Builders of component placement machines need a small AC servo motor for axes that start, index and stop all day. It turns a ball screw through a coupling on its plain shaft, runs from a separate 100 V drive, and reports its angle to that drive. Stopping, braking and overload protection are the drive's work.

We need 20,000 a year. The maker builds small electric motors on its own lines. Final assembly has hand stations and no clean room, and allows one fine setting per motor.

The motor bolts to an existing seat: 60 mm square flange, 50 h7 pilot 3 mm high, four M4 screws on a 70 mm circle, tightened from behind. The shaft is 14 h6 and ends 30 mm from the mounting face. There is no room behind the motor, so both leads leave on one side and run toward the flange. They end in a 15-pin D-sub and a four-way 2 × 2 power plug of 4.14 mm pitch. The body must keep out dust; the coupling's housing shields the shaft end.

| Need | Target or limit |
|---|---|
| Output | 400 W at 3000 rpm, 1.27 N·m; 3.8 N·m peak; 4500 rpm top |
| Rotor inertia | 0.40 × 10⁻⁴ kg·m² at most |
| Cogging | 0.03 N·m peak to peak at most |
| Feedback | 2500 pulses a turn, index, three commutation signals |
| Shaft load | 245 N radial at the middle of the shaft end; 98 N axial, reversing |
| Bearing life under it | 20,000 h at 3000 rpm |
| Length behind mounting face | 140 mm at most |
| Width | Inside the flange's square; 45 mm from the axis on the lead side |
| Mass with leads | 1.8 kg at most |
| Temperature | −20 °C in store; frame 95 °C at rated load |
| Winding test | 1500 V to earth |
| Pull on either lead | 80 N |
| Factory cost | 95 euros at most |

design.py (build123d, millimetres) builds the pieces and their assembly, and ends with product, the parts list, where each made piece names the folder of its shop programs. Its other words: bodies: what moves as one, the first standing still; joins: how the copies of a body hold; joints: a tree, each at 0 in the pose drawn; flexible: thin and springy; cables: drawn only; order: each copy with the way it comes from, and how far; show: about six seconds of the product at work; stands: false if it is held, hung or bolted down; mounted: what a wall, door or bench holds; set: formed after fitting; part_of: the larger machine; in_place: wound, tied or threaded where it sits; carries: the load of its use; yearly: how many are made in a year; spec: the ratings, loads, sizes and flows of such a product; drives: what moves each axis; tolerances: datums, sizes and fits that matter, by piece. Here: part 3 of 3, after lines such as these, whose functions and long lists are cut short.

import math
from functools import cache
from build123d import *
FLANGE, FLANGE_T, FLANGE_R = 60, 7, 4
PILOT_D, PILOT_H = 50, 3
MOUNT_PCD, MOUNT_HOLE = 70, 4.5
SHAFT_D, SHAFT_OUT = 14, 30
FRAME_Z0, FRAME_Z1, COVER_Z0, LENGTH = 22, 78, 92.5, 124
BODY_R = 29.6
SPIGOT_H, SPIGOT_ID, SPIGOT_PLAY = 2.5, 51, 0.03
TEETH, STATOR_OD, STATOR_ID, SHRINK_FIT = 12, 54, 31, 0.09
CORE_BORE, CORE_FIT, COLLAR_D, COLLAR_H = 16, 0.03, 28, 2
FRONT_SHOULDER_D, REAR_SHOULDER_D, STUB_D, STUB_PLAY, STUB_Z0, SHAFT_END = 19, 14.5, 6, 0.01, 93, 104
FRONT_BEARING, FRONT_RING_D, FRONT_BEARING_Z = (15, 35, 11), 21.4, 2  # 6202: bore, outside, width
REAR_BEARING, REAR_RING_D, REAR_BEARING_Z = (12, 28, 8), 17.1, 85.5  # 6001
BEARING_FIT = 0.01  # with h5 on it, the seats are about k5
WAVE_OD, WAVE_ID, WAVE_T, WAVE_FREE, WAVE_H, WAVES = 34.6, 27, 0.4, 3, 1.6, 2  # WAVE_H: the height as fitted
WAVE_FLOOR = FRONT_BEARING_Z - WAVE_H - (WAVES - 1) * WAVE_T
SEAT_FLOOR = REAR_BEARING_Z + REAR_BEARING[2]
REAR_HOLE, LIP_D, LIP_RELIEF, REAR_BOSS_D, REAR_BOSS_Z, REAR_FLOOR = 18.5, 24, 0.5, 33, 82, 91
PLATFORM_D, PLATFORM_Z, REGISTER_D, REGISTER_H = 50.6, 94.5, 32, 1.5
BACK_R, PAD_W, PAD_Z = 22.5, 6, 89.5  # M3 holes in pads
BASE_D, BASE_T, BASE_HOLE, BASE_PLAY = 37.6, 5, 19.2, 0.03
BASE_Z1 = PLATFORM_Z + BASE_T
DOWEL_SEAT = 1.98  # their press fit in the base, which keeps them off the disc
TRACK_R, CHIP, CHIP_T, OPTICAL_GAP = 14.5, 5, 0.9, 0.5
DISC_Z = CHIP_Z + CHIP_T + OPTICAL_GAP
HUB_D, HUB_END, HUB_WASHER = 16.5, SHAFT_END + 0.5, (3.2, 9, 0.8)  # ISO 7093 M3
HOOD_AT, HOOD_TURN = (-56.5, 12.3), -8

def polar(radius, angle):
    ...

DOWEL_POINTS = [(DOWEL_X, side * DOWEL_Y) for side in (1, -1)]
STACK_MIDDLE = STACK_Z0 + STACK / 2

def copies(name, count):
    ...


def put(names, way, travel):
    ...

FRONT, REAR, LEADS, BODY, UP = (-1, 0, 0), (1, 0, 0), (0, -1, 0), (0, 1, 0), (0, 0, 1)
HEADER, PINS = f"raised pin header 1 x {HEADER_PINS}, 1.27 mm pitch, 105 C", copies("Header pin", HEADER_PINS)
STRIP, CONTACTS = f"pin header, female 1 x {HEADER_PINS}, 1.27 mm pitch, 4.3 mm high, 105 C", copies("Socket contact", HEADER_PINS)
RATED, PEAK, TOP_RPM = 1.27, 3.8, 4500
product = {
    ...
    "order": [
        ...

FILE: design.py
        put("@rear end", REAR, 40),  # pressed on by a sleeve on the inner ring, with the shaft's tip on an anvil
        put(copies("Tie screw", 4), FRONT, 90),
        {"group": "detector", "steps": [{"put": ["Detector board-1"]}, put("Encoder chip-1", REAR, 5), put(["Board header-1", *PINS], REAR, 5)]},
        {"group": "read head", "steps": [{"put": ["Encoder base-1"]}, put(copies("Detector dowel", 2), REAR, 8), put("@detector", REAR, 10)]},
        put("@read head", REAR, 20),
        put(copies("Base screw", 2), REAR, 25),
        {"group": "code wheel", "steps": [{"put": ["Disc hub-1"]}, put("Encoder disc-1", REAR, 10)]},  # centred on the hub's bore, on the bench
        put("@code wheel", REAR, 20),  # its U track laid to the magnets, with two phases fed; the base's slots trim the rest
        put("Hub washer-1", REAR, 10),
        put("Hub screw-1", REAR, 15),
        put("Dust ring-1", REAR, 20),
        {"group": "signal board", "steps": [{"put": ["Main board-1"]}, put("Lead socket-1", REAR, 5), put(["Board socket-1", *CONTACTS], FRONT, 5), put("Encoder LED-1", FRONT, 5)]},
        put("@signal board", REAR, 10),
        put(copies("Board screw", 2), REAR, 25),
        put("Lead plug-1", LEADS, 15),
        put("Cover gasket-1", REAR, 30),
        put("Encoder cover-1", REAR, 35),
        put(copies("Sealing washer", 2), REAR, 15),
        put(copies("Cover screw", 2), REAR, 40),
        put("Encoder grommet-1", LEADS, 15),
        put("Lead ferrule-1", LEADS, 15),  # it comes crimped on the lead
        {"group": "encoder clamp", "steps": [{"put": ["Encoder lead clamp-1"]}, put("Clamp gasket-2", BODY, 10)]},
        put("@encoder clamp", LEADS, 15),
        put(copies("Encoder clamp screw", 2), LEADS, 15),
        put("Power grommet-1", LEADS, 15),
        {"group": "power clamp", "steps": [{"put": ["Power lead clamp-1"]}, put("Clamp gasket-1", BODY, 10)]},
        put("@power clamp", LEADS, 20),
        put(copies("Power clamp screw", 2), LEADS, 15),
        {"group": "encoder plug", "steps": [
            {"put": ["Lower plug hood-1"]},
            {"group": "insert", "steps": [{"put": ["D-sub plug-1"]}, put(copies("Lock screw", 2), (*polar(1, HOOD_TURN - 90), 0), 20)]},
            put("@insert", UP, 15),
            put("Hood grommet-1", UP, 15),
            put("Cable clamp bar-1", UP, 10),
            put(copies("Cable clamp screw", 2), UP, 15),
            put("Upper plug hood-1", UP, 15),
            put(copies("Hood screw", 2), UP, 15)]},
        put("@encoder plug", UP, 20),
        put("Power plug-1", UP, 20),
    ],
    "show": [{"move": {"shaft": 1080}, "seconds": 2}, {"move": {"shaft": 1170}, "seconds": 0.7}, {"move": {"shaft": 1260}, "seconds": 0.7}, {"move": {"shaft": 0}, "seconds": 2.6}],
    "tolerances": {
        # The wave washers' room is held within 0.3, the optical gap within 0.2
        "Front bracket": {"datums": [[0, (PILOT_D + FLANGE) / 4, 0], [0, PILOT_D / 2, -PILOT_H / 2]],
                          "features": [{"at": [0, PILOT_D / 2, -PILOT_H / 2], "size": "h7"}, {"at": [0, FRONT_BEARING[1] / 2, FRONT_BEARING_Z + 5], "size": "H7", "position": 0.03, "ra": 0.8},
                                       {"at": [0, WAVE_ID / 2, WAVE_FLOOR], "place": 0.04}, {"at": [0, BODY_R - 1, FRAME_Z0], "place": 0.04}]},
        "Stator frame": {"datums": [[0, BODY_R - 1, FRAME_Z1], [0, STATOR_OD / 2, STACK_MIDDLE]],
                         "features": [{"at": [0, STATOR_OD / 2, STACK_MIDDLE], "size": "H7"}, {"at": [0, BODY_R - 1, FRAME_Z0], "place": 0.04}]},
        "Rear bracket": {"datums": [[0, BODY_R - 1, FRAME_Z1], [0, (STATOR_OD - SPIGOT_PLAY) / 2, FRAME_Z1 - SPIGOT_H / 2]],
                         "features": [{"at": [0, REAR_BEARING[1] / 2, SEAT_FLOOR - 4], "size": "H7", "position": 0.03, "ra": 0.8},
                                      {"at": [0, (LIP_D + REAR_BEARING[1]) / 4, SEAT_FLOOR], "place": 0.03}, {"at": [BACK_R, 0, PLATFORM_Z], "place": 0.03}]},
        "Encoder base": {"datums": [[-(REGISTER_D + BASE_D) / 4, 0, PLATFORM_Z], [-REGISTER_D / 2, 0, PLATFORM_Z + REGISTER_H]],
                         "features": [{"at": [TRACK_R, 0, BASE_Z1], "place": 0.08}, *[{"at": [x, y, BASE_Z1 - 1], "d": DOWEL_SEAT, "size": "H7", "position": 0.06} for x, y in DOWEL_POINTS]]},
        "Disc hub": {"datums": [[HUB_D / 2 - 1, 0, SEAT_FLOOR], [STUB_D / 2, 0, DISC_Z]],
                     "features": [{"at": [STUB_D / 2, 0, DISC_Z], "size": "H7"}, {"at": [HUB_D / 2 - 1, 0, DISC_Z], "place": 0.03}]},
        "Rotor core": {"features": [{"at": [CORE_BORE / 2, 0, STACK_MIDDLE], "size": "H6"}]},
        "Shaft": {"datums": [[(REAR_SHOULDER_D + REAR_BEARING[0]) / 4, 0, REAR_BEARING_Z], [(FRONT_BEARING[0] + BEARING_FIT) / 2, 0, FRONT_BEARING_Z + 5]],
                  "features": [{"at": [SHAFT_D / 2, 0, -SHAFT_OUT / 2], "size": "h6", "position": 0.02, "ra": 0.8},
                               {"at": [FRONT_SHOULDER_D / 2 - 1, 0, FRONT_BEARING_Z + FRONT_BEARING[2]], "place": 0.04},
                               {"at": [(CORE_BORE + CORE_FIT) / 2, 0, STACK_MIDDLE], "size": "h5"},
                               *[{"at": [(bearing[0] + BEARING_FIT) / 2, 0, z + bearing[2] / 2], "size": "h5", "ra": 0.4}
                                 for bearing, z in ((FRONT_BEARING, FRONT_BEARING_Z), (REAR_BEARING, REAR_BEARING_Z))]]},
    },
    "carries": [{"on": ["Shaft-1"], "newtons": 245}],
    "spec": {"grams": 1600, "watts": 400, "volts": 100, "rpm": TOP_RPM, "celsius": [-20, 95], "ambient": 95,  # cold in store, the frame at rated load; the boards are as hot as the frame
             "loads": [*[{"on": "Shaft-1", "newtons": 98, "way": list(way), "at": [-SHAFT_OUT, 0, FLANGE / 2]} for way in (REAR, FRONT)], {"joint": "shaft", "newton_metres": PEAK}],
             "mates": [["Front bracket-1", f"PCD {MOUNT_PCD}"]]},
}
